**Background**

Small fabrication shops weld frames, brackets and seat parts in short runs. They need a floor-standing, six-axis industrial robot arm for gas metal arc welding that can reach into corners without its torch cable snagging on the work. The arm is sold as a middle-priced machine, 400 a year. The control cabinet is separate and already exists.

**Goals**

- Carry 12 kg at the tool flange, torch included, with its centre of mass up to 70 mm ahead of the flange and 50 mm off its axis.
- Reach 1.46 m from the base's vertical axis to the wrist centre.
- Swing at least 150° each way at the base. At the wrist, roll 160° and bend 120° each way.
- Turn each of the three main axes at 200°/s or more.
- Return to a taught point within ±0.1 mm.
- Lead a torch cable 20 mm thick inside the forearm and wrist, right up to the torch.
- If a main axis runs away, stop it mechanically without breaking the structure.

**Constraints**

- The foot fits on a 450 mm square of floor plate. Connectors may overhang at the back.
- The arm weighs no more than 180 kg, so that a small shop crane can place it.
- The cabinet gives six 220 V servo channels, 4.7 kW in all. Its cables end in two size 10B heavy-duty plugs, one for power and one for encoders.
- The arm stands among grinding dust, spatter and splashes, at 5 to 45 °C. Protection is IP54.
- Encoder batteries must be changed without disturbing the wiring.
- The maker is a foundry and machine shop that buys in its drives. It can't grind gear teeth and has no furnace for light alloys.

## Design

**What the load asks of each axis**

The worst case for the shoulder is the arm stretched out level. I estimate 18 kg for the lower arm, 19 kg for the elbow, 10 kg for the forearm and 5 kg for wrist and torch, with centres 0.30, 0.74, 1.14 and 1.38 m from the shoulder axis. The 12 kg load sits at 1.48 m. That gives 9.81 × (18×0.30 + 19×0.74 + 10×1.14 + 5×1.38 + 12×1.48) = 545 N m. The torch is counted twice, which errs on the safe side.

| Axis | Holding torque needed | Rated | Drive |
|---|---|---|---|
| J1 base | none | 280 N m | 1 kW, 110:1 |
| J2 shoulder | 545 N m | 600 N m | 2 kW, 121:1 |
| J3 elbow | 221 N m | 245 N m | 1 kW, 105:1 |
| J4 roll | about 23 N m | 70 N m | 400 W, 75:1 |
| J5 bend | 21.4 N m + about 1.5 for the wrist | 25 N m | 150 W, 75:1 |
| J6 torch | 12 × 9.81 × 0.05 = 5.9 N m | 10 N m | 150 W, 40.9:1 |

J1 only accelerates. Stretched out, the arm has about 80 kg m², so the 840 N m peak brings it to 230°/s in about 0.4 s.

**Where the reach and the weight go**

1. **Link lengths.** The shoulder stands 150 mm ahead of the base axis, the lower arm is 600 mm long, and the wrist centre lies 680 mm ahead of the elbow and 200 mm above it. Straightened, that is 150 + 600 + √(680² + 200²) = 1,459 mm.

2. **The J3 motor rides at the elbow.** A parallel link would keep it at the shoulder. Motor and reducer weigh about 8.4 kg, so the link would save 8.4 × 9.81 × 0.6 = 49 N m of J2's 600. It would also limit the elbow, which now turns from 180° up to 80° down. J2 has to carry the load without a balancer.

3. **Iron below, aluminium above.** Base and turret don't load J2, so they are grey and ductile iron, which are stiff and cheap. Lower arm, elbow housing, forearm and wrist body are A356. The lower arm is a one-sided hollow box with walls of 7 to 8 mm, which also hides the harness.

**Keeping the middle free for cables**

4. **Torch cable.** The usual wrist has its three motors behind the forearm and drives through nested shafts, which fill the centre. Here J5 and J6 have their motors in the forearm's arch, ahead of the roll joint. J4 is a large-bore strain-wave unit driven by a belt from the side. The cable gets a 50 mm guide tube, 53 mm between the wrist's cheeks, a 45 mm flange and, at the narrowest place, 22 mm in the torch insulator.

5. **J6 drive.** A belt runs to the bend axis, then bevels (14:28) and a spur pair (18:92) go round the hole. Shims set the bevels and an eccentric bush sets the spurs, each to 0.02 mm. That leaves 2.8 minutes of arc, or 0.05 mm at the wire, which leaves the tip 57 mm off the J6 axis. The spurs aren't ground either, so that holds only at their tightest mesh; run-out must be measured and added.

6. **J1 drive.** A motor on the axis would block the harness. It stands beside the axis and turns a hollow cycloidal reducer through a 24:84 gear pair. Unground teeth need room for run-out, so the pair has 0.14 mm of backlash. Behind 31.54:1 that is a quarter of a minute of arc.

7. **Wrist leads across J4.** Only 55 mm lies between their grips. A lead laid straight there would have to grow from 55 to 155 mm in half a turn. So four leads share an 11 mm jacket, heat-set as a coil of 46 mm mean radius and 1,380° of wrap. Over ±180° its radius runs from 40.7 to 52.9 mm. It has room from 38.5 to 60.5 mm.

8. **Harness.** It makes a loose turn on the base's floor, about a metre that shares J1's twist, then rises through an acetal liner. Sleeved loops of 450 and 440 mm pass the shoulder and the elbow. Clips or clamps grip the cables on both sides of these two joints.

**Stopping a runaway**

9. **Pins that bend.** Polyurethane sleeves take a slow overrun. Behind them stand S355 pins, 22 mm thick except at the lower end of the elbow's travel. A 22 mm pin yields fully at 22³/6 × 345 = 612 N m. On J1 the dog bears at least 34 mm up the pin, so the pin gives way at about 18 kN. The drive's own peak is 840/0.176 = 4.8 kN. On J2 the block bears from 16 mm up, so its pin holds out to 38 kN, against 1500/0.112 = 13.4 kN. At the elbow's lower end a plain cast lug would leave nothing to bend before the castings break. The harness behind it leaves room only for a short pin, which the elbow's boss meets at least 22 mm up. At 22 mm thick that pin would hold out to 28 kN, so it is 18 mm thick: it yields fully at 18³/6 × 345 = 335 N m and gives way at about 15 kN, against the drive's 612/0.1 = 6.1 kN. A bent pin is cheaper than a turret.

**Joints that keep their zero**

10. Spigots centre the reducers, and diamond pins clock them without fighting the spigots. Each axis has a pair of 4 mm holes that accept a gauge only at zero (on J6, at every whole turn), so a changed motor or reducer is mastered again without a measuring system.

**Foot, connectors and sealing**

11. The foot is 404 mm square with four M16 anchors. With the arm over a corner, J2's 1,500 N m peak alone pulls one of them with 1500/0.43 = 3.5 kN. A folded steel box at the back carries both connectors. Its side lid carries the battery board, so the harness stays put when cells are changed. Flat gaskets, O-rings and lip seals close the rooms.

**How it is made at 400 a year**

- Large castings and covers: sand-cast, because this volume doesn't repay metal dies. They need draft, cored rooms and 3 mm of stock on machined faces.
- Aluminium castings: sent out for T6 treatment before milling.
- Fork of the forearm: both bend-axis seats bored in line in one set-up.
- Spur gears: 16MnCr5, hobbed and case-hardened. Journals, bores and seal lands are ground, the teeth are not.
- Shafts, rings, tubes and most torch pieces: turned; the neck is bent. Running seats that must agree are finished in one chucking.
- Box, plates, straps and gaskets: laser-cut, so no dies are needed.
- Bought: motors with brakes and absolute encoders, reducers, bevels, belts, bearings, seals, connectors and collision sensor.

**Order of assembly and service**

1. Press the stop pin and dowel into the base.
2. Build the J1 reducer, centre gear and cable tube into the turret, lower it onto the base and screw it on from below.
3. Fit the connector box, then the J1 motor.
4. Fit the J2 reducer and motor, then the lower arm, screwed from inside its cup.
5. Build the elbow with its J3 and J4 drives. Wind the coil on the bench and slide it in with the roll unit. Then screw the elbow to the lower arm.
6. Build the wrist into the fork. Both J6 shafts go in as cartridges built on the bench.
7. Join the forearm to the roll tube, thread the harness, grease, close the covers and fit the torch.
8. Master each joint.

The J2 and J3 grease inlets also admit a key to the input gear's screw, so those motors come off with the arm in place. Each takes its brake with it, though, so all that its joint carries must first hang in a sling from the shop's crane, or it drops on the fitter.

**Check against the brief**

| Target | Verdict |
|---|---|
| 12 kg at the stated offset | Not shown: J5 needs about 23 of 25 N m, J2 545 of 600 and J3 221 of 245 on estimated masses, without the torch cable's stiffness or a wire feeder on the elbow. The links must be weighed and all three sums redone with cable and feeder |
| 1.46 m reach | Met: 1,459 mm, to the nearest centimetre |
| Swing, roll, bend | Met: ±170°, ±180°, ±135° against 150°, 160°, 120° |
| 200°/s on main axes | Drives set for 230°/s. J2's motor then turns at 4,640 rev/min. Lifting the full load outstretched at 200°/s takes 545 × 3.49 = 1.9 kW of its 2 kW, before losses, which will take it over; the motor's curve must allow that briefly at 4,030 rev/min before it is tested |
| ±0.1 mm | To be tested. J1's gear backlash alone is 0.13 mm at the contact tip, 1.91 m out, if a point is approached from both sides; the reducers' lost motion must be added |
| 20 mm torch cable inside | It fits, with 22 mm at the narrowest. With the wrist bent 120° the cable's radius falls to about 60 mm; a cable rated for that must be found, then tested |
| Runaway stop | To be tested on all three axes. At both ends of each one's travel a steel pin is meant to bend before the castings break. First work out the castings at S355's top strength of 630 MPa, nearly twice the forces above, and J1's ½ × 80 × 4.01² = 640 J, which would bend its pin about 60° and could let the dog slip over it; if so, a thicker pin or a longer dog is needed |
| 450 mm square foot | Met: 404 mm, or 413 mm over the connector pad |
| 180 kg | Met by estimate: 152 kg; to be weighed |
| 220 V, 4.7 kW, two 10B plugs | Met: six motors, 2 + 1 + 1 + 0.4 + 0.15 + 0.15 = 4.7 kW, through two 10B inlets |
| IP54, 5 to 45 °C | To be tested; the motors' IP class and 45 °C rating must be got first |
| Batteries without touching the wiring | Met for the harness; only the lid's own looped lead moves with the lid |
| Middle price | Not costed; needs prices for drives, castings and machining |

**Weak spots still open**

- The coil's stiffness and flex life are unknown. If it is too soft, a turn can ride over its clip when the forearm points down. It needs a life test.
- The shoulder loop tightens to an estimated 73 mm radius near J2 = 80°, outside the usual welding poses. The trunk's maker must allow that 5.6 times its 13 mm, or the loop must grow.
- Seven diamond pins sit in castings and depend on pins ground to about 0.01 mm.
- No riser fits on the turret's collar, so chills must keep that section sound. A first casting must be sawn through there to check it.

design.py (build123d, millimetres) builds the pieces and their assembly, and ends with product, the parts list, where each made piece names the folder of its shop programs. Its other words: bodies: what moves as one, the first standing still; joins: how the copies of a body hold; joints: a tree, each at 0 in the pose drawn; couples: gears, screws, belts and cables; cables: drawn only; order: each copy with the way it comes from, and how far; show: about six seconds of the product at work; stands: false if it is held, hung or bolted down; mounted: what a wall, door or bench holds; yearly: how many are made in a year; spec: the ratings, loads, sizes and flows of such a product; drives: what moves each axis; tools: tool points with their payload; unit: two parts of one bought reducer or screw; tolerances: datums, sizes and fits that matter, by piece. Part 1 of 5:

FILE: design.py
"""Six-axis hollow-wrist arc welding robot: 12 kg payload, 1.46 m reach."""
import math
from functools import cache
from typing import NamedTuple

from build123d import *


# ---------------------------------------------------------------- axes
# Each link has X forward, Y to the robot's left and Z up while the lower arm is upright and the forearm level.
SHOULDER_OUT, SHOULDER_UP = 150, 408
ARM_LENGTH = 600
ELBOW_OFFSET = 200
FOREARM_LENGTH = 680
FLANGE_OUT = 105
POSE = (24, -74.5, 17, -77, -10, 0)
RANGES = ((-170, 170), (-80, 150), (-180, 80), (-180, 180), (-135, 135), (-360, 360))

HERE, FLIP = Location(), Rot(180, 0, 0)
ALONG_X, ALONG_Y = Rot(0, 90, 0), Rot(-90, 0, 0)  # lay Z along a link's X or Y
ANCHOR_DEPTH = 24  # of the anchor screws in the floor plate, which is left out
BASE = Pos(0, 0, ANCHOR_DEPTH) * Rot(0, 0, -90)
TURRET = BASE * Rot(0, 0, POSE[0])
ARM = TURRET * Pos(SHOULDER_OUT, 0, SHOULDER_UP) * Rot(0, POSE[1], 0)
ELBOW = ARM * Pos(0, 0, ARM_LENGTH) * Rot(0, POSE[2], 0)
FOREARM = ELBOW * Pos(0, 0, ELBOW_OFFSET) * Rot(POSE[3], 0, 0)
WRIST = FOREARM * Pos(FOREARM_LENGTH, 0, 0) * Rot(0, POSE[4], 0)
TOOL = WRIST * Pos(FLANGE_OUT, 0, 0) * Rot(POSE[5], 0, 0) * ALONG_X
SHOULDER_AXIS = Pos(SHOULDER_OUT, 0, SHOULDER_UP) * ALONG_Y  # in the turret
ARM_TOP_AXIS = Pos(0, 0, ARM_LENGTH) * ALONG_Y  # in the lower arm
ROLL_AXIS = Pos(0, 0, ELBOW_OFFSET) * ALONG_X  # in the elbow
BEND_AXIS = Pos(FOREARM_LENGTH, 0, 0) * ALONG_Y  # in the forearm

# ---------------------------------------------------------------- shop standards
STOCK = 3  # machining allowance on castings
LEAD_IN = 0.5  # chamfer on seats and spigots
PLAY, WIDE_PLAY = 0.03, 0.08  # in the seat of a spigot, and of a wide one
PRESS, SMALL_PRESS = 0.01, 0.009  # on a bearing's journal (k5; m5 on a small one) and off its seat (M7)
PIN_PRESS = 0.02  # on the shank of a diamond pin
SLIP = 0.01  # in the seat of an outer ring that is pushed in by hand (H7)
RUN = 0.1  # between the parts of a bought unit that turn
CORD, CORD_ROOM = 2, 1.6  # O-rings, free and squeezed
GASKET, GASKET_ROOM = 1, 0.8  # flat gaskets, free and squeezed
NIP = 0.2  # left under a cap, so that its screws clamp the bearing's ring
PITCH = {3: 0.5, 4: 0.7, 5: 0.8, 6: 1, 8: 1.25, 10: 1.5, 12: 1.75, 16: 2}
TAP_DRILL = {3: 2.5, 4: 3.3, 5: 4.2, 6: 5, 8: 6.8, 10: 8.5, 12: 10.2}
CLEARANCE = {3: 3.4, 4: 4.5, 5: 5.5, 6: 6.6, 8: 9, 10: 11, 12: 13.5, 16: 18}
COUNTERBORE = {3: 6, 4: 8, 5: 9.5, 6: 11, 8: 15, 10: 18, 12: 20, 16: 28}
CAP_HEAD = {3: (5.5, 2.5), 4: (7, 3), 5: (8.5, 4), 6: (10, 5), 8: (13, 6), 10: (16, 8), 12: (18, 10), 16: (24, 14)}  # ISO 4762: head, key
DRILL_POINT = 140
GAUGE = 4  # each joint has two reamed holes that take a mastering gauge only at its zero


class Screws(NamedTuple):
    """A set of like screws. Each place is where a head bears, Z out of the work; grip is what it clamps, sunk its counterbore."""
    size: int
    length: float
    grip: float
    places: list
    sunk: float = 0

    def on(self, frame):
        return self._replace(places=[frame * place for place in self.places])

    @property
    def thread_end(self):
        return self.length + 2 * PITCH[self.size]

    @property
    def drill_end(self):
        return self.length + 4 * PITCH[self.size]


class Reamed(NamedTuple):
    """A set of like reamed holes. Each place is a mouth, Z out of the work."""
    size: int
    depth: float
    places: list

    def on(self, frame):
        return self._replace(places=[frame * place for place in self.places])


class Dowels(NamedTuple):
    """Pins that clock a joint which a spigot centres, half in the piece under its face and half in the one over it. Each place is on that face."""
    size: int
    length: float
    places: list
    pressed_under: bool = False  # a diamond pin's shank is pressed into the piece under the face, not the one over it

    @property
    def under(self):
        return Reamed(self.size, self.length / 2 + 1, self.places)

    @property
    def over(self):
        return self.under._replace(places=[place * FLIP for place in self.places])


class Seat(NamedTuple):
    """A stepped bore, open toward Z: from top, each (diameter, floor) in turn. fits are the diameters that locate; keep is a spigot left standing."""
    at: Location
    top: float
    steps: list
    fits: tuple = ()
    keep: float = 0

    def on(self, frame):
        return self._replace(at=frame * self.at)


class Pocket(NamedTuple):
    """A rectangular pocket or land, open toward Z, with its floor at the origin."""
    at: Location
    length: float
    width: float
    depth: float
    corner: float


class Port(NamedTuple):
    """A grease hole, Z out of its mouth, tapped for a plug; M10 x 1 takes a DIN 906 taper plug."""
    at: Location
    depth: float
    size: int = 10
    pitch: float = 1
    plug: float = 8

    @property
    def thread_end(self):
        return self.plug + 1 + 2 * self.pitch


class Clip(NamedTuple):
    """A P-clip: the hole and the outside of its loop, how far that lies from its screw, the width of its band, and the screw's size."""
    hole: float
    outside: float
    offset: float
    width: float
    screw: int


class Round(NamedTuple):
    """A turned shape: (diameter, height) corners of its outside and its bore, both from the low end up."""
    outside: list
    inside: list = []
    edge: float = LEAD_IN


def sin(angle):
    return math.sin(math.radians(angle))


def cos(angle):
    return math.cos(math.radians(angle))


def steps(start, *lands):
    """Corners of a stepped shaft or bore from (diameter, end) lands."""
    corners = []
    for diameter, end in lands:
        corners += [(diameter, start), (diameter, end)]
        start = end
    return corners


def circle_of(pcd, angles, height, way=HERE):
    """Places on a pitch circle: so many evenly, half a step off X, or at the angles given."""
    if isinstance(angles, int):
        angles = [360 * (k + 0.5) / angles for k in range(angles)]
    return [Pos(pcd / 2 * cos(a), pcd / 2 * sin(a), height) * way for a in angles]


def about_y(radius, angle, y):
    """A place round a link's Y axis, at an angle from Z toward X, as its joint turns; Z along Y and X outward."""
    return ALONG_Y * Rot(0, 0, angle - 90) * Pos(radius, 0, y)


def four(x, y):
    return [(x, y), (-x, y), (-x, -y), (x, -y)]


def section_of(shape):
    """The closed half section of a Round as (radius, height), its square outer edges broken."""
    bore = shape.inside or [(0, shape.outside[0][1]), (0, shape.outside[-1][1])]
    corners = [Vector(d / 2, z) for d, z in shape.outside + bore[::-1]]
    out = []
    for before, corner, after in zip(corners[-1:] + corners, corners, corners[1:] + corners):
        a, b = corner - before, after - corner
        if shape.edge and corner.X > 0 and a.normalized().cross(b.normalized()).Z > 0.9:
            cut = min(shape.edge, 0.4 * a.length, 0.4 * b.length)
            out += [corner - a.normalized() * cut, corner + b.normalized() * cut]
        else:
            out.append(corner)
    return [(p.X, p.Y) for p in out]


def spun(section, at=HERE):
    """The solid that a (radius, height) section sweeps about Z."""
    return Solid.revolve(Face(Wire.make_polygon([(r, 0, z) for r, z in section])), 360, Axis.Z).moved(at)


def rod(diameter, low, high, at=HERE, top_diameter=None):
    return spun([(0, low), (diameter / 2, low), ((top_diameter or diameter) / 2, high), (0, high)], at)


def wrap(discs, inset=0):
    """The outline that a band makes round (x, y, radius) discs, anticlockwise; a negative radius is a hollow."""
    discs = [(Vector(x, y), r - inset) for x, y, r in discs]
    pairs = list(zip(discs, discs[1:] + discs[:1]))
    normals = [math.degrees(math.atan2((b - a).Y, (b - a).X) - math.acos((r - s) / (b - a).length)) for (a, r), (b, s) in pairs]
    edges = []
    for ((a, r), (b, s)), leave, then in zip(pairs, normals, normals[1:] + normals[:1]):
        sweep = (then - leave) % 360 if s > 0 else -((leave - then) % 360)
        arc = [b + Vector(cos(leave + sweep * f), sin(leave + sweep * f)) * s for f in (0, 0.5, 1)]
        edges += [Edge.make_line(a + Vector(cos(leave), sin(leave)) * r, arc[0]), Edge.make_three_point_arc(*arc)]
    return Wire(edges)


def oblong(x0, x1, y0, y1, r):
    return [(x1 - r, y1 - r, r), (x0 + r, y1 - r, r), (x0 + r, y0 + r, r), (x1 - r, y0 + r, r)]


def drafted(discs, levels, at=HERE, crown=0):
    """A solid through one outline at several (height, inset) levels; crown rounds the edge of the last."""
    solid = Solid.make_loft([wrap(discs, inset).moved(Pos(0, 0, z)) for z, inset in levels], ruled=True)
    if crown:
        last = min(solid.faces(), key=lambda face: max(abs(v.Z - levels[-1][0]) for v in face.vertices()))
        solid = solid.fillet(crown, last.edges())
    return solid.moved(at)


def even(rows, count):
    """Rows at even steps, on curves that pass through the given ones and never overshoot them."""
    gaps = [math.hypot(b[0] - a[0], max(abs(v - u) for u, v in zip(a[1:], b[1:]))) for a, b in zip(rows, rows[1:])]
    rates = [[(v - u) / h for u, v in zip(a, b)] for a, b, h in zip(rows, rows[1:], gaps)]
    slopes = [rates[0], *([2 * p * q / (p + q) if p * q > 0 else 0 for p, q in zip(a, b)] for a, b in zip(rates, rates[1:])), rates[-1]]
    out = []
    for i in range(count):
        s, k = i * sum(gaps) / (count - 1), 0
        while k < len(gaps) - 1 and s > gaps[k]:
            s, k = s - gaps[k], k + 1
        t, h = s / gaps[k], gaps[k]
        out.append([(1 + 2 * t) * (1 - t) ** 2 * a + t * (1 - t) ** 2 * h * p + t * t * (3 - 2 * t) * b + t * t * (t - 1) * h * q
                    for a, b, p, q in zip(rows[k], rows[k + 1], slopes[k], slopes[k + 1])])
    return out


# ---------------------------------------------------------------- features, used inside BuildPart
def turn(shape, at=HERE, mode=Mode.ADD):
    """Revolves a Round."""
    with BuildSketch(Plane.XZ) as section:
        Polygon(*section_of(shape), align=None)
    revolve(section.sketch.moved(at), Axis.Z.located(at), mode=mode)


def blend(builder, solid, radius):
    """Adds a solid, with a fillet where it meets what is there."""
    before = builder.part
    add(solid)
    fillet(new_edges(before, solid, combined=builder.part), radius)


def cut(*solids):
    for solid in solids:
        add(solid, mode=Mode.SUBTRACT)


def bore(*seats):
    """Machines seats, with a lead-in on each diameter that locates."""
    for seat in seats:
        section, level = [(seat.keep / 2, seat.top)], seat.top
        for diameter, floor in seat.steps:
            r = diameter / 2
            section += [(r + LEAD_IN, level), (r, level - LEAD_IN)] if diameter in seat.fits else [(r, level)]
            section.append((r, floor))
            level = floor
        cut(spun(section + [(seat.keep / 2, level)], seat.at))


def pocket(*pockets):
    for p in pockets:
        with BuildSketch(Plane(p.at)) as floor:
            RectangleRounded(p.length, p.width, p.corner)
        extrude(floor.sketch, p.depth, mode=Mode.SUBTRACT)


def port(*ports):
    for p in ports:
        cut(rod(p.size, -p.thread_end, 2, p.at), rod(p.size - p.pitch, -p.depth, 0, p.at))


def clear(*sets):
    """Clearance holes and counterbores for screws."""
    for s in sets:
        r, head = CLEARANCE[s.size] / 2, COUNTERBORE[s.size] / 2
        mouth = [(r, 0), (head, 0), (head, s.sunk), (0, s.sunk)] if s.sunk else [(r, 0), (0, 0)]
        add([spun([(0, -s.grip), (r, -s.grip), *mouth], place) for place in s.places], mode=Mode.SUBTRACT)


def ream(*sets):
    for s in sets:
        add([rod(s.size, -s.depth, 1, place) for place in s.places], mode=Mode.SUBTRACT)


def tap(*sets):
    """Tapped holes for screws, with the tapping drill's run-out."""
    for s in sets:
        r, core = s.size / 2, TAP_DRILL[s.size] / 2
        point = core * cos(DRILL_POINT / 2) / sin(DRILL_POINT / 2)
        section = [(0, -s.drill_end - point), (core, -s.drill_end), (core, -s.thread_end), (r, -s.thread_end), (r, -s.grip), (0, -s.grip)]
        add([spun(section, place) for place in s.places], mode=Mode.SUBTRACT)


# ---------------------------------------------------------------- servo motors: flange at z = 0, shaft toward -Z
class Motor(NamedTuple):
    square: int
    diagonal: int
    length: int
    cap: int  # length of the encoder cap
    flange: int
    pilot: int
    pilot_height: float
    pcd: int
    screw: int
    shaft: int
    shaft_length: int
    key: int  # 0: a flat for a set screw
    end_screw: int

    @property
    def shoulder(self):
        return -self.pilot_height - 2

    def screws(self, length):
        return Screws(self.screw, length, self.flange, circle_of(self.pcd, 4, self.flange))


MOTOR_130 = Motor(130, 165, 190, 28, 12, 110, 5, 145, 8, 22, 55, 6, 8)
MOTOR_80 = Motor(80, 104, 160, 36, 8, 70, 3, 90, 6, 19, 35, 6, 6)
MOTOR_60 = Motor(60, 80, 120, 28, 7, 50, 3, 70, 5, 14, 30, 0, 0)
MOTOR_40 = Motor(40, 54, 104, 22, 5, 30, 2.5, 46, 4, 8, 25, 0, 0)
FLAT, D_FLAT = 0.5, 0.8  # depth of a shaft's flat, under a set screw and in a D-shaped bore
KEYWAY = 2.8  # depth in the hub for a DIN 6885 key 6 x 6


def motor_seat(motor, recess, top, through, floor):
    """The flange land, O-ring step, pilot bore and shaft hole of a motor that closes a grease room."""
    return Seat(HERE, top, [(recess, 0), (motor.pilot + 3 * CORD, -CORD_ROOM), (motor.pilot, -motor.pilot_height - 1), (through, floor)], (motor.pilot,))


# ---------------------------------------------------------------- reducers: heights along their joint's axis, from the link's origin
class Reducer(NamedTuple):
    body: int  # diameter of the case on both sides of its flange
    flange: int
    output: int
    face: float  # of the output
    skirt: float  # end of the case on the output's side
    flange_from: float
    flange_to: float
    spigot: float  # end of the case on the motor's side
    ratio: float

    @property
    def play(self):
        return WIDE_PLAY if self.body > 120 else PLAY


J1 = Reducer(182, 222, 140, 182, 188, 214, 232, 248, 31.54)  # hollow cycloidal, size 50
J2 = Reducer(160, 190, 130, -70, -65, -42, -18, 2, 121)  # cycloidal, size 60
J3 = Reducer(122, 145, 100, -75, -70, -42, -26, -8, 105)  # cycloidal, size 25
J4 = Reducer(120, 142, 100, 184, 178, 140, 128, 120, 50)  # large-bore strain wave, size 32
J5 = Reducer(70, 86, 50, 39.5, 46, 59, 65, 66, 50)  # flat strain wave, size 20

J1_CASE_SCREWS = Screws(8, 35, J1.flange_to - J1.flange_from, circle_of(208, 8, J1.flange_from, FLIP))
J2_CASE_SCREWS = Screws(8, 40, J2.flange_to - J2.flange_from, circle_of(175, 16, J2.flange_from, FLIP))
J3_CASE_SCREWS = Screws(6, 30, J3.flange_to - J3.flange_from, circle_of(134, 16, J3.flange_from, FLIP))
J4_CASE_SCREWS = Screws(5, 25, J4.flange_from - J4.flange_to, circle_of(132, 12, J4.flange_to, FLIP))
J5_CASE_SCREWS = Screws(4, 14, J5.flange_to - J5.flange_from, circle_of(78, 8, J5.flange_to))
DECK_UNDER, DECK_TOP = 166, 186  # the base's deck
J1_OUTPUT_SCREWS = Screws(10, 35, J1.face - DECK_UNDER, circle_of(112, 12, DECK_UNDER, FLIP))
J2_OUTPUT_SCREWS = Screws(10, 40, 23, circle_of(104, [a + b for a in (60, 180, 300) for b in (-36, -12, 12, 36)], J2.face - 23, FLIP), 13)
J3_OUTPUT_SCREWS = Screws(8, 25, 12, circle_of(76, 12, J3.face - 12, FLIP), 12)
J4_OUTPUT_SCREWS = Screws(6, 20, 10, circle_of(84, (15, 75, 135, 225, 285, 345), J4.face + 10))
J5_OUTPUT_SCREWS = Screws(5, 16, 7, circle_of(24, 6, J5.face - 7, FLIP), 7)
# Every case and every output is dowelled to its link, so that the zero outlasts a collision or a change of reducer
CASE_DOWELS = {J1: Dowels(8, 20, circle_of(208, [0], J1.flange_to)), J2: Dowels(8, 20, circle_of(175, [0], J2.flange_to)), J3: Dowels(6, 16, circle_of(134, [0], J3.flange_to)),
               J4: Dowels(5, 12, circle_of(132, [0], J4.flange_from)), J5: Dowels(4, 10, circle_of(78, [0], J5.flange_from, FLIP), True)}
OUTPUT_DOWELS = {J1: Dowels(8, 20, circle_of(112, [0], J1.face, FLIP)), J2: Dowels(10, 24, circle_of(104, [0], J2.face, FLIP)), J3: Dowels(6, 16, circle_of(88, [0], J3.face, FLIP)),
                 J4: Dowels(6, 12, circle_of(84, [180], J4.face), True), J5: Dowels(5, 12, circle_of(40, [0, 180], J5.face, FLIP), True)}
J5_PILOT = (12, 8)  # the spigot on its output


# ---------------------------------------------------------------- gears and belts
class Gear(NamedTuple):
    module: float
    teeth: int
    low: float
    high: float
    backlash: float

    @property
    def pitch(self):
        return self.module * self.teeth

    @property
    def tip(self):
        return self.module * (self.teeth + 2)


class Belt(NamedTuple):
    """An HTD 3M belt on a motor's pulley at the origin and a driven pulley on X."""
    motor_teeth: int
    driven_teeth: int
    teeth: int

    @property
    def radii(self):
        return [n * BELT_PITCH / math.tau for n in (self.motor_teeth, self.driven_teeth)]

    @property
    def centres(self):
        small, large = self.radii
        centres = self.teeth * BELT_PITCH / 2
        for _ in range(20):
            a = math.asin((large - small) / centres)
            centres = (self.teeth * BELT_PITCH - small * (math.pi - 2 * a) - large * (math.pi + 2 * a)) / (2 * math.cos(a))
        return centres


BELT_PITCH, BELT_WIDTH, BELT_BACK, BELT_LAND, BELT_TOOTH = 3, 9, 0.8, 0.38, 1.15
BELT_TAKE_UP = 3  # each motor slides so far to tighten its belt
PULLEY_FACE, PULLEY_FLANGE, PULLEY_HUB = 9.6, 0.7, 7
# The J1 pair has 0.14 of backlash: 0.19 of radial room for 0.12 of run-out after the quench, and a quarter of a minute of arc at the turret.
J1_PINION, J1_WHEEL = Gear(1.5, 24, 264, 280, 0.07), Gear(1.5, 84, 265, 279, 0.07)
# An eccentric bush sets the spur pair and shims set the bevels, each to 0.02 of backlash: 2.8 minutes of arc at the flange.
J6_PINION, J6_WHEEL = Gear(0.8, 18, 59.5, 68.3, 0.01), Gear(0.8, 92, 60, 68, 0.01)
BEVEL_MODULE, BEVEL_TEETH, BEVEL_FACE, BEVEL_BACKLASH = 1, (14, 28), 5, 0.01
J4_BELT, J5_BELT, J6_BELT = Belt(56, 84, 158), Belt(24, 36, 230), Belt(18, 72, 208)

# ---------------------------------------------------------------- hard stops of J1, J2 and J3
STOP_PIN, STOP_PIN_LENGTH, STOP_SLEEVE, STOP_PRESS = 22, 100, 30, 0.04
J1_PIN_PROUD, J2_PIN_PROUD, J3_PIN_PROUD = 55, 37, 60
SHORT_PIN, SHORT_PIN_PROUD = (18, 70), 35  # diameter and length of the pin at the lower end of the elbow's travel
STOP_DOG_SHANK, STOP_DOG_PRESS, STOP_DOG_SUNK, STOP_DOG_PROUD = 25, 0.05, 24, 24  # its socket in the turret holds 2.5 times what bends the pin
J1_STOP_RADIUS = 176  # the turret's dog meets the pin at 171.5 degrees each way
J2_STOP_RADIUS, J2_STOP_ANGLE, J2_STOP_FACE, J2_OVERRUN = 112, 25, -88, 4  # the arm's pin meets a block on the turret so far past each end of the range
J1_GAUGE_AT, J2_GAUGE_RADIUS, J2_GAUGE_ANGLE = Pos(-154.5, 0), 87.5, 243

# ---------------------------------------------------------------- base
FOOT_TOP, FOOT_RELIEF, FOOT_CORNER, FOOT_ROUND, FOOT_WAIST, FOOT_HOLLOW = 24, 8, 162, 40, 183, 620
FOOT = [disc for a in (0, 90, 180, 270) for disc in (
    ((FOOT_WAIST + FOOT_HOLLOW) * cos(a), (FOOT_WAIST + FOOT_HOLLOW) * sin(a), -FOOT_HOLLOW),
    (FOOT_CORNER * (cos(a) - sin(a)), FOOT_CORNER * (cos(a) + sin(a)), FOOT_ROUND))]
CONE_FOOT, CONE_TOP, CONE_KNEE, BASE_TOP, BASE_WALL = 354, 320, 196, 248, 9
WAIST, WAIST_FROM, WAIST_TO = 316, 212, 232  # the neck under the rim is cut with a disc cutter
BOX_PAD, BOX_PAD_HALF, BOX_PAD_TOP, BOX_MIDDLE = -204, 96, 194, 112
ANCHORS = Screws(16, ANCHOR_DEPTH + 16, 16, [Pos(x, y, 16) for x, y in four(155, 150)], 12)
DOWEL, DOWELS = 16, four(156, 120)
LIFT_BOSS, LIFT_TOP = 30, 27
LIFT_POINTS = four(110, 170)  # M12 right through, for DIN 580 eyes
LIFT_PLUGS = Screws(12, 12, 0, [Pos(x, y, LIFT_TOP) for x, y in LIFT_POINTS])
DECK_HOLE, DECK_HOLES = 8, circle_of(250, 8, J1.face - 2)  # tooling holes, plugged
BOTTOM_PLATE, BOTTOM_THICK, BOTTOM_PCD, BOTTOM_SEAT = 359, 2, 349, 10
BOTTOM_UNDER = BOTTOM_SEAT - GASKET_ROOM - BOTTOM_THICK
BOTTOM_SCREWS = Screws(4, 10, BOTTOM_THICK, circle_of(BOTTOM_PCD, 8, BOTTOM_UNDER, FLIP))
J1_STOP_AT = Pos(-J1_STOP_RADIUS, 0, BOX_PAD_TOP - 2)
BASE_STOP_LAND = Pocket(J1_STOP_AT * Pos(-8, 0), 47, 40, 20, 10)
# J1's old grease leaves through the reducer's output and the deck, by a plug in the left of the base
OUTLET_RADIUS, OUTLET_HEIGHT, OUTLET_HOLE, OUTLET_O_RING, OUTLET_WALL = 58, 174, 6, 8, 163
J1_OUTLET_AT = Pos(0, OUTLET_RADIUS)
BASE_OUTLET = Seat(J1_OUTLET_AT, J1.face + 1, [(OUTLET_O_RING + 2 * CORD + 0.4, J1.face - CORD_ROOM), (OUTLET_HOLE, OUTLET_HEIGHT)])
BASE_PORT = Port(Pos(0, OUTLET_WALL, OUTLET_HEIGHT) * ALONG_Y, OUTLET_WALL - OUTLET_RADIUS + 4)
WELL_DRAIN, WELL_DRAIN_DEPTH, WELL_DRAIN_AT = 8, 24, Rot(0, 0, 135) * Pos(OUTLET_WALL, 0, J1.face + 1.5) * ALONG_X  # empties the well over the deck
BASE_STOP_HOLE, BASE_GAUGE = Reamed(STOP_PIN, STOP_PIN_LENGTH - J1_PIN_PROUD, [J1_STOP_AT]), Reamed(GAUGE, 8, [J1_GAUGE_AT * Pos(0, 0, BASE_TOP)])
BASE_RIM = Seat(HERE, BASE_TOP + STOCK + 1, [(CONE_TOP + 10, BASE_TOP)])
BASE_J1_SEAT = Seat(HERE, DECK_TOP + STOCK + 1, [(166, DECK_TOP), (J1.output, J1.face), (80, DECK_UNDER - 1)], (J1.output,))
BASE_UNDER_SEAT = Seat(FLIP, -DECK_UNDER + STOCK + 1, [(160, -DECK_UNDER)])
BASE_BOTTOM_SEAT = Seat(FLIP, STOCK, [(BOTTOM_PLATE + 1, -BOTTOM_SEAT)])
BASE_WAIST = Seat(HERE, WAIST_TO, [(CONE_TOP + 10, WAIST_FROM)], keep=WAIST)
BASE_SOLE = Pocket(FLIP, 440, 440, STOCK + 1, 10)
PAD_AT = Pos(BOX_PAD, 0, BOX_MIDDLE) * Rot(0, -90, 0)  # Z out of the pad, X up
BOX_AT = PAD_AT * Pos(0, 0, GASKET_ROOM)
BOX_LAND = Pocket(PAD_AT * Pos(16, 0, 0), 198, 230, 12, 10)
# The harness is gripped in the box and lies free from there to the turret. The box comes off with its clamp, on the harness's loose turn,
# and opens a window that lets a hand in
CLAMP_HOLE, CLAMP_LENGTH, CLAMP_LIP = 40, 16, 3
BOX_WINDOW = Pocket(PAD_AT * Pos(-19, 0, -BASE_WALL - 1), 90, 110, BASE_WALL + 1, 14)
BOX_SHEET, BOX_BEND, BOX_HIGH, BOX_WIDE, BOX_DEEP, BOX_EAR = 2, 2, 150, 140, 96, 22
BOX_SCREWS = Screws(6, 14, BOX_SHEET, [Pos(x, y, BOX_SHEET) for x, y in four(55, BOX_WIDE / 2 + 12)])
EARTH_SCREW = Screws(5, 10, 1, [Pos(54, 22, 1)])


@cache
def base_skin():
    with BuildPart() as base:
        add(drafted(FOOT, [(FOOT_RELIEF, 0), (FOOT_TOP, 0.5)], crown=2))
        with Locations(*four(FOOT_CORNER - 20, FOOT_CORNER - 20)):  # four corner pads stand on the floor
            add(drafted(oblong(-52, 52, -52, 52, 38), [(-STOCK, 1), (FOOT_RELIEF, 0)]))
        turn(Round([(CONE_FOOT + 8, FOOT_RELIEF), (CONE_FOOT + 7, FOOT_TOP), (CONE_FOOT - 1, FOOT_TOP + 4), (CONE_TOP + 2, CONE_KNEE), (CONE_TOP, BASE_TOP + STOCK)], edge=0))
        add(drafted(oblong(BOX_PAD - STOCK, -110, -BOX_PAD_HALF, BOX_PAD_HALF, 8), [(FOOT_RELIEF, -3.5), (BOX_PAD_TOP, 0)]))
        add([rod(LIFT_BOSS + 1, FOOT_TOP - 2, LIFT_TOP, Pos(x, y), LIFT_BOSS) for x, y in LIFT_POINTS])
        add(rod(12, FOOT_TOP - 2, FOOT_TOP + 7, Pos(CONE_FOOT / 2 - 1, 0), 10))  # front mark
    return base.part


@cache
def base_cores():
    """The rooms under and over the deck, joined by the cable hole."""
    low, high = CONE_FOOT / 2 - BASE_WALL, CONE_TOP / 2 - BASE_WALL - 2
    rooms = spun([(0, -30), (low - 1, -30), (low, FOOT_RELIEF), (low - 2, FOOT_TOP + 4), (high + 5, DECK_UNDER - 6), (high - 3, DECK_UNDER + 2), (78, DECK_UNDER + 2),
                  (70, DECK_UNDER - STOCK), (37, DECK_UNDER - STOCK), (37, DECK_TOP + STOCK), (80, DECK_TOP + STOCK), (90, J1.face - 2), (high - 8, J1.face - 2),
                  (high, DECK_TOP + 2), (high, BASE_TOP + STOCK), (high - 1, BASE_TOP + 25), (0, BASE_TOP + 25)])
    rooms += drafted(oblong(BOX_PAD + BASE_WALL, -100, -72, 72, 12), [(34, 0), (DECK_UNDER - 8, 1)], crown=8)
    pin_boss = drafted([(0, 0, 20), (-20, 0, 20)], [(-BASE_STOP_HOLE.depth - 6, 0), (-10, -1)], J1_STOP_AT)
    return [rooms - pin_boss - rod(20, 74 - OUTLET_WALL, 0, BASE_PORT.at)]


def make_base():
    with BuildPart() as base:
        add(base_skin())
        cut(*base_cores())
        pocket(BASE_SOLE, BOX_LAND, BOX_WINDOW, BASE_STOP_LAND)
        bore(BASE_RIM, BASE_J1_SEAT, BASE_UNDER_SEAT, BASE_BOTTOM_SEAT, BASE_WAIST, BASE_OUTLET)
        port(BASE_PORT)
        cut(rod(WELL_DRAIN, -WELL_DRAIN_DEPTH, 1, WELL_DRAIN_AT))
        clear(ANCHORS, J1_OUTPUT_SCREWS)
        add([rod(DECK_HOLE, -20, 1, place) for place in DECK_HOLES], mode=Mode.SUBTRACT)
        add([rod(DOWEL, -1, FOOT_TOP + 1, Pos(x, y)) for x, y in DOWELS], mode=Mode.SUBTRACT)
        add([rod(LIFT_PLUGS.size, -1, LIFT_TOP + 1, Pos(x, y)) for x, y in LIFT_POINTS], mode=Mode.SUBTRACT)
        ream(BASE_STOP_HOLE, BASE_GAUGE, OUTPUT_DOWELS[J1].over)
        tap(BOTTOM_SCREWS, BOX_SCREWS.on(BOX_AT), EARTH_SCREW.on(PAD_AT))
    return base.part


# ---------------------------------------------------------------- turret
TURRET_UNDER, TURRET_RIM, TURRET_FLOOR, TURRET_PARTING = 250, 272, 263, 12
# height, back, front, right, left
TURRET_ROWS = [(268, -157, 156, -156, 156), (282, -148, 150, -133, 143), (300, -142, 156, -102, 133), (322, -140, 166, -72, 125), (360, -138, 150, -62, 113),
               (400, -122, 132, -60, 100), (440, -76, 140, -54, 86), (475, -8, 156, -38, 66), (503, 84, 168, -8, 34)]
TURRET_ROOM_ROWS = [(TURRET_FLOOR, -146, 142, -142, 144), (282, -138, 134, -116, 131), (300, -133, 126, -86, 123), (322, -131, 116, -62, 116), (360, -129, 104, -53, 104),
                    (400, -113, 96, -51, 91), (440, -66, 100, -45, 76), (470, -4, 104, -28, 56), (490, 56, 108, -4, 30)]
TURRET_FULLNESS = (0.6, 0.8)  # of a section's front and rear quarters; 0.55 is an ellipse
OPENING_LOW, OPENING_HIGH = (-136, 344), (70, 492)  # the sloping mouth over the J1 motor
DOME = [(96, J2.flange_to), (106, -6), (111, TURRET_PARTING), (108, 36), (100, 55), (90, 66)]
DOME_RECESS, J2_MOTOR_FACE = 168, 32
J1_MOTOR_FACE, J1_MOTOR_ANGLE, GEAR_ROOM, GEAR_ROOM_TOP = 306, 172, 136, 282
J1_CENTRES = (J1_PINION.pitch + J1_WHEEL.pitch) / 2
J1_MOTOR_AT = Pos(J1_CENTRES * cos(J1_MOTOR_ANGLE), J1_CENTRES * sin(J1_MOTOR_ANGLE), J1_MOTOR_FACE)
J2_MOTOR_AT = SHOULDER_AXIS * Pos(0, 0, J2_MOTOR_FACE) * Rot(0, 0, 90)
J1_MOTOR_SCREWS, J2_MOTOR_SCREWS = MOTOR_80.screws(20).on(J1_MOTOR_AT), MOTOR_130.screws(25).on(J2_MOTOR_AT)
WHEEL_BEARING, TUBE_SEAL = (60, 78, 10), (45, 62, 7)
WHEEL_BEARING_TOP = GEAR_ROOM_TOP + WHEEL_BEARING[2]
TUBE_SEAL_AT = WHEEL_BEARING_TOP + 1  # the bearing's outer ring floats 1 under this shoulder, so that the reducer alone places the centre gear
GLAND_HOLE, GLAND_FROM, GLAND_BOSS_TOP = 50, 305, 314  # a gland turns with the turret and closes the cable tube
TURRET_SOLE = Seat(FLIP, -J1.flange_to + STOCK, [(2 * J1_STOP_RADIUS + 50, -TURRET_UNDER)], keep=J1.flange + 12)
TURRET_J1_SEAT = Seat(FLIP, -J1.flange_to + STOCK + 1, [
    (J1.flange + 20, -J1.flange_to), (J1.body, -J1.spigot - CORD_ROOM), (GEAR_ROOM, -GEAR_ROOM_TOP), (WHEEL_BEARING[1] + SLIP, -TUBE_SEAL_AT),
    (TUBE_SEAL[1], -TUBE_SEAL_AT - TUBE_SEAL[2]), (GLAND_HOLE, -GLAND_BOSS_TOP - 1)], (J1.body, WHEEL_BEARING[1] + SLIP, TUBE_SEAL[1]))
TURRET_J1_MOTOR_LAND = Pocket(J1_MOTOR_AT, MOTOR_80.square + 4, MOTOR_80.square + 4, STOCK + 1, 12)
TURRET_J1_MOTOR_SEAT = motor_seat(MOTOR_80, MOTOR_80.square, STOCK + 1, 42, -54).on(J1_MOTOR_AT)
TOOLING_HOLE, TOOLING_DEPTH, TOOLING_HOLES = 6.8, 46, circle_of(300, (70, 125, 195, 235), TURRET_UNDER)
TURRET_PORTS = [*(Port(Pos(x, y, GEAR_ROOM_TOP + 13), 13) for x, y in ((-14, 54), (-38, -41))),  # inlet and air vent of J1, and the vent of J2
                Port(SHOULDER_AXIS * Rot(0, 0, -157.5) * Pos(J2.flange / 2 + 11, 0, 9) * ALONG_X, 50)]
TURRET_J2_SEAT = Seat(SHOULDER_AXIS * FLIP, 72, [(J2.flange + 8, -J2.flange_to), (J2.body, -J2.spigot - CORD_ROOM)], (J2.body,))
TURRET_J2_MOTOR_SEAT = motor_seat(MOTOR_130, DOME_RECESS, 85, 56, -J2_MOTOR_FACE).on(J2_MOTOR_AT)
STOP_DOG_AT = Pos(J1_STOP_RADIUS, 0, TURRET_UNDER) * FLIP
DOG_LUG = (-34, 28)  # its flanks
# height, radius of the rim, front, radius of the hollows
DOG_LUG_BLEND = [*((z, CONE_TOP / 2 - 0.5, 184, 18) for z in (TURRET_UNDER - 2, TURRET_RIM - 4)), (TURRET_RIM - 0.5, 152, 178, 10)]
TURRET_DOG_HOLE, TURRET_GAUGE = Reamed(STOP_DOG_SHANK, STOP_DOG_SUNK, [STOP_DOG_AT]), Reamed(GAUGE, 32, [J1_GAUGE_AT * Pos(0, 0, TURRET_UNDER) * FLIP])
J2_BLOCK, J2_BLOCK_TOP = (22, 30), -72
J2_BLOCKS_AT = [Pos(SHOULDER_OUT, 0, SHOULDER_UP) * about_y(J2_STOP_RADIUS, J2_STOP_ANGLE + limit + side * J2_OVERRUN, 0) * Pos(0, side * (STOP_SLEEVE + J2_BLOCK[1] + 1) / 2)
                for limit, side in zip(RANGES[1], (-1, 1))]
STRAP_THICK, STRAP_WIDE, STRAP_HOLES, STRAP_REACH = 6, 20, 18, 52
STRAP_SCREWS = Screws(6, 16, STRAP_THICK, [Pos(x, 0, STRAP_THICK) for x in (0, STRAP_HOLES)])
TURRET_STRAP_AT = Pos(-18, -142, 283) * Rot(0, 0, -90)
TURRET_STRAP_LAND = Pocket(TURRET_STRAP_AT * Pos(14, 0, 0), 52, 44, 10, 6)
TURRET_PAD = (50, -166, 268)  # for the wire reel's bracket
TURRET_PAD_HOLES = Screws(6, 8, 0, [Pos(TURRET_PAD) * Pos(0, 0, z) * ALONG_Y * FLIP for z in (-8, 8)])
HARNESS_EXIT = Seat(Pos(-24, 0, 357) * ALONG_Y * FLIP, 90, [(36, 44)])
TURRET_DRAINS = [Seat(Pos(x, 0, TURRET_FLOOR - 1.5) * ALONG_Y, CONE_TOP / 2 + 2, [(10, 124)]) for x in (-22, 22)]  # from the floor out through the left rim
J2_LEAD_EXIT = Seat(Pos(20, 0, 318) * ALONG_Y, 140, [(30, 100)])


def turret_section(z, back, front, right, left):
    """Four full quarters, widest on the parting."""
    middle, edges = (back + front) / 2, []
    for x, y in ((front, left), (back, left), (back, right), (front, right)):
        full = 0.55 + (TURRET_FULLNESS[x == back] - 0.55) * min(max(z - TURRET_RIM, 0) / 40, 1)
        lean = math.copysign(0.02 * abs(y - TURRET_PARTING), middle - x)
        edges.append(Edge.make_bezier((x, TURRET_PARTING, z), (x + lean, TURRET_PARTING + full * (y - TURRET_PARTING), z), (middle + full * (x - middle), y, z), (middle, y, z)))
    return Wire(edges)


def lug_blend(z, rim, front, hollow):
    """A level section of the blends that lead the dog's lug into the rim: a hollow on each side, between the rim's circle and the lug's flank."""
    with BuildSketch() as section:
        Circle(rim)
        with Locations((0, DOG_LUG[0] + 0.5)):
            Rectangle(front, DOG_LUG[1] - DOG_LUG[0] - 1, align=Align.MIN)
        fillet([v for v in section.vertices() if 0 < v.X < rim and v.Y], hollow)
        split(bisect_by=Plane.YZ.offset(rim - 12))
    return section.face().outer_wire().moved(Pos(0, 0, z))


@cache
def turret_mouth():
    """What lies outside the sloping mouth, with draft to both sides."""
    (x0, z0), (x1, z1) = OPENING_LOW, OPENING_HIGH
    slope = Pos(x0, TURRET_PARTING, z0) * Rot(0, -math.degrees(math.atan2(z1 - z0, x1 - x0)), 0)
    ridge = Wire.make_polygon([(-40, -150, -4), (-40, 0, 0), (-40, 150, -4), (-40, 150, 120), (-40, -150, 120)])
    return Solid.extrude(Face(ridge), (math.hypot(x1 - x0, z1 - z0) + 100, 0, 0)).moved(slope)


@cache
def turret_skin():
    with BuildSketch(Plane.XZ) as dome:
        with BuildLine():
            Spline(*DOME)
            Polyline(DOME[-1], (0, DOME[-1][1]), (0, J2.flange_to - STOCK), (DOME[0][0] - 1, J2.flange_to - STOCK), DOME[0])
        make_face()
    with BuildPart() as turret:
        add(Solid.make_loft([turret_section(*row) for row in even(TURRET_ROWS, 20)]))
        cut(turret_mouth())
        revolve(dome.sketch.moved(SHOULDER_AXIS), Axis.Z.located(SHOULDER_AXIS))
        turn(Round(steps(TURRET_UNDER - STOCK, (CONE_TOP, TURRET_RIM - 4)) + [(CONE_TOP - 8, TURRET_RIM)], edge=0))
        collar = (0, 0, J1.flange / 2 + 8)
        add(drafted([(110, TURRET_PARTING, 10.5), collar, (-110, TURRET_PARTING, 10.5), collar], [(J1.flange_to - STOCK, 0), (TURRET_UNDER, 0)]))
        lug = [(J1_STOP_RADIUS + 16, -TURRET_UNDER - 2, 5), (130, -TURRET_UNDER - 2, 5), (130, -TURRET_RIM - 25, 5), (J1_STOP_RADIUS + 11, -TURRET_RIM + 3, 9)]
        add([drafted(lug, [(TURRET_PARTING, 0), (side, 0.9)], ALONG_Y, crown=3.5) for side in DOG_LUG])  # carries the dog
        add(Solid.make_loft([lug_blend(*level) for level in DOG_LUG_BLEND], ruled=True))
        add(drafted(oblong(-168, -135, -280, -248, 4), [(-14, 1), (TURRET_PARTING, 0), (22, 0.5)], ALONG_Y))  # carries the gauge hole
        block = oblong(-J2_BLOCK[0] / 2, J2_BLOCK[0] / 2, -J2_BLOCK[1] / 2, J2_BLOCK[1] / 2, 4)
        add([drafted(block, [(-22, -1), (J2_BLOCK_TOP, 0)], at, crown=2) for at in J2_BLOCKS_AT])
        add(drafted(oblong(-32, -4, -TURRET_STRAP_AT.position.Z - STOCK, -TURRET_UNDER - 3, 4), [(-100, -2), (-172, 0)], ALONG_Y))
        add(drafted(oblong(-78, -52, -TURRET_RIM - 14, -TURRET_UNDER - 3, 4), [(100, -2), (162, 0)], ALONG_Y, crown=3))  # lug on the left of the rim
        x, y, z = TURRET_PAD
        add(drafted([(x, -z - 8, 7), (x, -z + 8, 7)], [(-110, -2), (y, 0)], ALONG_Y))
    return turret.part

@cache
def turret_cores():
    """The room round the gear case, and the rough bores of both reducers."""
    with BuildPart() as room:
        add(Solid.make_loft([turret_section(*row) for row in even(TURRET_ROOM_ROWS, 18)]))
        cut(rod(J2.flange + 22, -170, 170, SHOULDER_AXIS))
        turn(Round([(J1.flange + 4, 240), (J1.flange + 2, TURRET_FLOOR + 2), (GEAR_ROOM + 26, TURRET_FLOOR + 4), (GEAR_ROOM + 18, GEAR_ROOM_TOP + 10),
                    (100, GEAR_ROOM_TOP + 14), (72, J1_MOTOR_FACE), (68, GLAND_BOSS_TOP)], edge=0), mode=Mode.SUBTRACT)
        cut(rod(68, -66, -20, J1_MOTOR_AT), spun([(0, -24), (48, -24), (51, -20), (51, STOCK), (0, STOCK)], J1_MOTOR_AT))
        turn(Round(steps(J1.flange_to - 30, (J1.body - 2 * STOCK, J1.spigot - 1), (GEAR_ROOM - 2 * STOCK, GEAR_ROOM_TOP - STOCK), (GLAND_HOLE - 2 * STOCK, GLAND_BOSS_TOP + 12)), edge=0))
    shoulder = Round(steps(-110, (J2.body - 2 * STOCK, J2.spigot - 1), (118, 14), (50, J2_MOTOR_FACE + STOCK), (DOME_RECESS - 2 * STOCK, 130)), edge=0)
    return [room.part, spun(section_of(shoulder), SHOULDER_AXIS)]


def make_turret():
    with BuildPart() as turret:
        add(turret_skin())
        cut(*turret_cores())
        bore(TURRET_SOLE, TURRET_J1_SEAT, TURRET_J1_MOTOR_SEAT, TURRET_J2_SEAT, TURRET_J2_MOTOR_SEAT, HARNESS_EXIT, J2_LEAD_EXIT, *TURRET_DRAINS)
        pocket(TURRET_J1_MOTOR_LAND, TURRET_STRAP_LAND)
        port(*TURRET_PORTS)
        ream(TURRET_DOG_HOLE, TURRET_GAUGE, CASE_DOWELS[J1].over, CASE_DOWELS[J2].over.on(SHOULDER_AXIS))
        add([rod(TOOLING_HOLE, 0, TOOLING_DEPTH, place) for place in TOOLING_HOLES], mode=Mode.SUBTRACT)
        tap(J1_CASE_SCREWS, J2_CASE_SCREWS.on(SHOULDER_AXIS), J1_MOTOR_SCREWS, J2_MOTOR_SCREWS, STRAP_SCREWS.on(TURRET_STRAP_AT), TURRET_PAD_HOLES)
    return turret.part


# ---------------------------------------------------------------- lower arm
SHOULDER_HUB, ELBOW_HUB, ARM_WALL = 84, 68, 7
SHOULDER_HUB_FACE, ELBOW_HUB_FACE = J2.skirt - 1, J3.skirt - 2
# height, half width, inner face, edge of the flank, crown, rounding of the edges
ARM_ROWS = [*((-SHOULDER_HUB * cos(a), SHOULDER_HUB * sin(a), -78, -146 + 27 * cos(a), -150 + 30 * cos(a), 3) for a in (7, 20, 35, 50, 65, 80)),
            (10, 83.5, -78, -150, -160, 4), (45, 79, -78, -163, -188, 6), (85, 73, -80, -174, -207, 9), (135, 66, -95, -181, -211, 13), (200, 61, -114, -185, -209, 15),
            (275, 58, -124, -185, -204, 15), (360, 56, -125, -179, -196, 15), (435, 57, -119, -168, -185, 14), (500, 61, -103, -154, -169, 11), (555, 66, -90, -143, -151, 6),
            *((ARM_LENGTH + ELBOW_HUB * cos(a), ELBOW_HUB * sin(a), -88, -138 + 10 * cos(a), -141 + 12 * cos(a), 3) for a in (90, 70, 52, 36, 21, 8))]
ARM_ROOM = (120, 522)
SHOULDER_CUP, ELBOW_CUP = [(0, 0, 73), (0, -42, 50)], [(0, -ARM_LENGTH, 57), (0, -ARM_LENGTH + 16, 44)]
SHOULDER_CUP_FLOOR, ELBOW_CUP_FLOOR = -104, -94
ARM_PASSAGES = [(-180, 60, 125), (-138, 500, 560)]  # for the harness: across, from, to
ARM_WINDOW = oblong(-27, 27, -16, 16, 15)  # in the inner wall behind each pad, for the core
ARM_PADS = [(156, -216), (425, -192)]  # for the welding cable's clips: height, face
ARM_PAD_HOLES = Screws(6, 20, 0, [Pos(x, y, z) * ALONG_Y * FLIP for z, y in ARM_PADS for x in (-18, 18)])
ARM_PAD_LANDS = [Pocket(Pos(0, y, z) * ALONG_Y * FLIP, 64, 24, 4, 6) for z, y in ARM_PADS]
SLEEVE, CLIP_OFFSET, CLIP_TAB = 28, 26, 2
SHOULDER_STRAP_AT = Pos(-CLIP_OFFSET, -208, 126) * Rot(90, 0, 0) * Rot(0, 0, -90)
ELBOW_STRAP_AT = Pos(-CLIP_OFFSET, -170, 500) * Rot(90, 0, 0) * Rot(0, 0, 90)
ARM_STRAP_HOLES = [STRAP_SCREWS._replace(length=22).on(at) for at in (SHOULDER_STRAP_AT, ELBOW_STRAP_AT)]  # tapped through the wall
ARM_STRAP_PADS = [SHOULDER_STRAP_AT * Pos(0, CLIP_OFFSET), ELBOW_STRAP_AT * Pos(0, -CLIP_OFFSET)]
ARM_STRAP_LANDS = [Pocket(at * Pos(16, 0), 60, 84, 10, 10) for at in ARM_STRAP_PADS]
HUB_O_RING = 52  # the recess in both hubs
ARM_J2_SEAT = Seat(ALONG_Y, SHOULDER_HUB_FACE + STOCK + 1, [(2 * SHOULDER_HUB + 4, SHOULDER_HUB_FACE), (J2.output, J2.face), (HUB_O_RING, J2.face - CORD_ROOM)], (J2.output,))
ARM_J3_SEAT = Seat(ARM_TOP_AXIS, ELBOW_HUB_FACE + STOCK + 1, [(J3.body + 8, ELBOW_HUB_FACE), (J3.output, J3.face), (HUB_O_RING, J3.face - CORD_ROOM)], (J3.output,))
J3_STOP_RADIUS, J3_GAUGE_RADIUS, J3_LUG_FACE = 100, 81, -46
J2_STOP_AT = about_y(J2_STOP_RADIUS, J2_STOP_ANGLE, J2_STOP_FACE)
ARM_STOP_LAND = Pocket(Pos(J2_STOP_AT.position) * ALONG_Y, STOP_SLEEVE + 4, STOP_SLEEVE + 4, 12, 12)
# The elbow's buffers meet the short pin at 86.5 degrees forward and this pin at 184.5 degrees backward
J3_PIN_AT = Pos(0, 0, ARM_LENGTH) * about_y(J3_STOP_RADIUS, 229, -99)
J3_PIN_EAR = STOP_PIN_LENGTH - J3_PIN_PROUD  # reamed right through, so that a bent pin is driven out
SHORT_PIN_AT = Pos(0, 0, ARM_LENGTH) * about_y(J3_STOP_RADIUS, 180, -74)  # its hole opens into the hollow beam, and the pin ends short of the harness
ARM_STOP_HOLES = [Reamed(STOP_PIN, STOP_PIN_LENGTH - J2_PIN_PROUD, [J2_STOP_AT]), Reamed(STOP_PIN, J3_PIN_EAR + 2, [J3_PIN_AT]),
                  Reamed(SHORT_PIN[0], SHORT_PIN[1] - SHORT_PIN_PROUD + 9, [SHORT_PIN_AT])]
ARM_GAUGES = [Reamed(GAUGE, 18, [about_y(J2_GAUGE_RADIUS, J2_GAUGE_ANGLE, -67)]), Reamed(GAUGE, 8, [Pos(0, 0, ARM_LENGTH) * about_y(J3_GAUGE_RADIUS, 180, J3_LUG_FACE)])]
ARM_DOWEL_HOLES = [OUTPUT_DOWELS[J2].over.on(ALONG_Y), OUTPUT_DOWELS[J3].over.on(ARM_TOP_AXIS)]
# The grease inlets of J2 and J3 also let a key through to the input gear's screw, so that a motor is changed with the arm in place.
ARM_PORTS = [Port(axis * Pos(0, 0, floor) * FLIP, r.face - floor) for axis, floor, r in ((ALONG_Y, SHOULDER_CUP_FLOOR, J2), (ARM_TOP_AXIS, ELBOW_CUP_FLOOR, J3))]


def arm_section(z, half, inner, flank, crown, edge):
    """A box with rounded edges, a flat inner face and a crowned outer one; both lean off the parting at x = 0."""
    edge, edges = min(edge, 0.4 * half), []
    for side in (1, -1):
        start, heel, crease = Vector(0, inner, z), Vector(side * half, inner - 0.025 * half, z), Vector(side * half, flank, z)
        knee, top = Vector(side * half * 0.45, crown + 0.011 * half, z), Vector(0, crown, z)
        a, b = heel + (start - heel).normalized() * edge, heel - Vector(0, edge)
        c, d = crease + Vector(0, 0.7 * edge), crease + (knee - crease).normalized() * 0.7 * edge
        edges += [Edge.make_line(start, a), Edge.make_bezier(a, heel, b), Edge.make_line(b, c), Edge.make_bezier(c, crease, d), Edge.make_bezier(d, knee, top)]
    return Wire(edges)


@cache
def arm_skin():
    with BuildPart() as arm:
        add(Solid.make_loft([arm_section(*row) for row in even(ARM_ROWS, 56)]))
        add(rod(J2.body + 2, -90, SHOULDER_HUB_FACE + STOCK, ALONG_Y))
        add(rod(J3.body + 4, -100, ELBOW_HUB_FACE + STOCK, ARM_TOP_AXIS))
        add([drafted([(-18, -z, 7), (18, -z, 7)], [(y + 20, -1), (y - 2, 0)], ALONG_Y) for z, y in ARM_PADS])
        pad = [(0, -CLIP_OFFSET, 9), (27, -CLIP_OFFSET, 9), (28, 0, 9), (27, CLIP_OFFSET, 9), (0, CLIP_OFFSET, 9), (-1, 0, 9)]
        add([drafted(pad, [(-19, -1), (2, 0)], at) for at in ARM_STRAP_PADS])
        add(drafted([(0, 58, 18), (0, J3_STOP_RADIUS, 18)], [(-112, -1), (SHORT_PIN_AT.position.Y, 0)], ARM_TOP_AXIS))  # boss for the short pin, joined to the hub
        add(drafted(oblong(-12, 12, J3_GAUGE_RADIUS - 5, J3_GAUGE_RADIUS + 6, 4), [(-90, -1), (J3_LUG_FACE, 0)], ARM_TOP_AXIS))  # lug for the J3 gauge hole, inside the buffers' path
        x, y, z = J3_PIN_AT.position
        add(drafted(oblong(-z - 19, -z + 19, y - J3_PIN_EAR, y, 4), [(0, -1.6), (x - 20, 0)], ALONG_X, crown=3))  # ear for the J3 pin
        add(drafted([(-62, 36, 12), (-80, 41, 7)], [(-84, 0), (-68, 0)], ALONG_Y))  # carries the gauge hole
    return arm.part


@cache
def arm_cores():
    """The hollow beam and both cups, joined by the harness passages."""
    rows = [(z, half - ARM_WALL, inner - ARM_WALL - 1, flank + 4, crown + ARM_WALL, edge) for z, half, inner, flank, crown, edge in even(ARM_ROWS, 150) if ARM_ROOM[0] < z < ARM_ROOM[1]]
    with BuildPart() as core:
        add(Solid.make_loft([arm_section(*row) for row in even(rows, 16)]))
        add([drafted(oblong(-19, 19, y - 20, y + 18, 15), [(low, 0), (high, 0)]) for y, low, high in ARM_PASSAGES])
        add(drafted(SHOULDER_CUP, [(-240, -3), (SHOULDER_CUP_FLOOR, 1)], ALONG_Y, crown=6))
        add(drafted(ELBOW_CUP, [(-195, -2), (ELBOW_CUP_FLOOR, 1)], ALONG_Y, crown=5))
        add([drafted(ARM_WINDOW, [(-145, 0), (-80, 1)], Pos(0, 0, z) * ALONG_Y) for z, _ in ARM_PADS])
    return [core.part]


def make_lower_arm():
    with BuildPart() as arm:
        add(arm_skin())
        cut(*arm_cores())
        bore(ARM_J2_SEAT, ARM_J3_SEAT)
        pocket(*ARM_STRAP_LANDS, *ARM_PAD_LANDS, ARM_STOP_LAND)
        ream(*ARM_STOP_HOLES, *ARM_GAUGES, *ARM_DOWEL_HOLES)
        clear(J2_OUTPUT_SCREWS.on(ALONG_Y), J3_OUTPUT_SCREWS.on(ARM_TOP_AXIS))
        port(*ARM_PORTS)
        tap(ARM_PAD_HOLES, *ARM_STRAP_HOLES)
    return arm.part


# ---------------------------------------------------------------- elbow housing; outlines seen along Y are (x, -z)
ELBOW_BACK, ROLL_FRONT, DRUM, NOSE, BELT_ROOM = 95, 310, 170, 146, 148
J3_MOTOR_FACE, J3_CUP_END, J4_MOTOR_FACE, J4_MOTOR_WALL = 17, 42, 118, 8
NECK = [(0, 0, 70), (14, -184, -104), (122, -134, 10), (246, -124, 14), (-72, -293, 371)]
NECK_RIGHT, NECK_LEFT = -22, 28
NECK_POCKET, NECK_WEB = [(100, 2, 18), (84, -54, 12), (124, -92, 14), (170, -116, 17), (210, -92, 12)], -12
BELT_CASE = [(0, 0, DRUM / 2), (54, 98, -16), (23, 161, 14), (-23, 161, 14), (-54, 98, -16)]  # about the roll axis
JUNCTION = [(152, -156, 14), (152, -244, 14), (250, -237, 22), (262, -200, 22), (250, -163, 22)]
JUNCTION_FACE, JUNCTION_LID = -134, 36
DRUM_WAIST = [(DRUM / 2 - 0.5, 152), (78, 186), (75.5, 218), (NOSE / 2, ROLL_FRONT + STOCK)]
DUCT = {-16: [(108, -97, 10), (112, -165, 10), (201, -165, 10), (200, -126, 10), (175, -104, 10)],  # a wedge from the neck to the junction room
        -86: [(159, -150, 10), (160, -165, 10), (199, -165, 10), (198, -150.5, 10), (180, -149, 10)]}
ROLL_BEARING, ROLL_SEAL, ROLL_BEARING_AT = (100, 125, 13), (110, 130, 8), 286
ROLL_SEAL_AT = ROLL_BEARING_AT + ROLL_BEARING[2] + 2
ROLL_SEAT_FLOOR = ROLL_BEARING_AT - 1  # the bearing's outer ring stands clear of it, so that the reducer alone places the roll tube along its axis
J3_MOTOR_AT = ALONG_Y * Pos(0, 0, J3_MOTOR_FACE)
J4_MOTOR_AT = ROLL_AXIS * Pos(0, J4_BELT.centres, J4_MOTOR_FACE)
J3_MOTOR_SCREWS, J4_MOTOR_SCREWS = MOTOR_80.screws(20).on(J3_MOTOR_AT), MOTOR_60.screws(16).on(J4_MOTOR_AT)
J4_NUT, J4_NUT_SLOT_CORNER = (8, 4), 3  # square, DIN 557 M5: across flats, height
J4_NUTS = [place * Pos(0, 0, -MOTOR_60.flange - 4.5) * FLIP for place in J4_MOTOR_SCREWS.places]  # slide in slots that keep them from turning
J4_NUT_SLOTS = [Pocket(at, J4_NUT[0] + 0.2, J4_NUT[0] + BELT_TAKE_UP + 2 * J4_NUT_SLOT_CORNER, 22, J4_NUT_SLOT_CORNER) for at in J4_NUTS]
J4_SCREW_SLOTS = [Pocket(at * Pos(0, 0, -8), CLEARANCE[5], CLEARANCE[5] + BELT_TAKE_UP, 8, 2.5) for at in J4_NUTS]
J4_PILOT_SLOT = Pocket(J4_MOTOR_AT * Pos(0, 0, STOCK + 1) * FLIP, MOTOR_60.pilot + 0.2, MOTOR_60.pilot + BELT_TAKE_UP, J4_MOTOR_WALL + STOCK + 1, MOTOR_60.pilot / 2)
ELBOW_J3_SEAT = Seat(ALONG_Y * FLIP, -J3.flange_to + STOCK + 1, [(J3.flange + 8, -J3.flange_to), (J3.body, -J3.spigot - CORD_ROOM)], (J3.body,))
ELBOW_J3_MOTOR_SEAT = motor_seat(MOTOR_80, 108, 30, 44, -J3_MOTOR_FACE - 8).on(J3_MOTOR_AT)
ELBOW_BACK_LAND = Pocket(ROLL_AXIS * Pos(0, 44, ELBOW_BACK) * FLIP, 184, 280, 12, 40)
ELBOW_J4_SEAT = Seat(ROLL_AXIS * FLIP, -ELBOW_BACK + 1, [(BELT_ROOM, -J4.flange_from), (J4.body, -J4.skirt - 8)], (J4.body,))
ELBOW_NOSE_SEAT = Seat(ROLL_AXIS, ROLL_FRONT + STOCK + 1, [(NOSE + 28, ROLL_FRONT), (ROLL_SEAL[1], ROLL_SEAL_AT), (ROLL_BEARING[1] - PRESS, ROLL_SEAT_FLOOR), (118, 272)],
                       (ROLL_SEAL[1], ROLL_BEARING[1] - PRESS))
ELBOW_J4_MOTOR_LAND = Pocket(J4_MOTOR_AT * Pos(0, 8, 0), 90, 84, STOCK + 2, 6)
JUNCTION_AT = Pos(0, JUNCTION_FACE - GASKET_ROOM, 0) * ALONG_Y * FLIP  # on the cover's joint face, Z out, Y up
JUNCTION_LAND = Pocket(JUNCTION_AT * Pos(210, ELBOW_OFFSET, -GASKET_ROOM), 166, 140, STOCK + 1, 10)
JUNCTION_SCREWS = Screws(4, 25, 16, [Pos(x, ELBOW_OFFSET + z, 16) for x, z in ((153, 45), (153, -45), (250, 46), (250, -46), (271, 0))], 22)
BELT_COVER_AT, BELT_COVER_HIGH = ROLL_AXIS * Pos(0, 0, ELBOW_BACK - GASKET_ROOM) * Rot(0, 180, 0), 23
BELT_COVER_SCREWS = Screws(4, 20, 12, [*circle_of(DRUM - 12, (45, 135, 195, 245, 295, 345), 12), *(Pos(x, 166.5, 12) for x in (-13, 13))], 14)
FEEDER_LAND = Pocket(Pos(200, 0, ELBOW_OFFSET + 86), 120, 80, STOCK + 2, 10)
FEEDER_HOLES = Screws(6, 9, 0, [FEEDER_LAND.at * Pos(x, y) for x, y in four(35, 18)])
J3_BUFFER_FACE, J3_BUFFER, J3_BUFFER_BOSS = -52, (22, 16), 19
J3_BUFFER_PIN = (10, 40)  # the steel core of each buffer
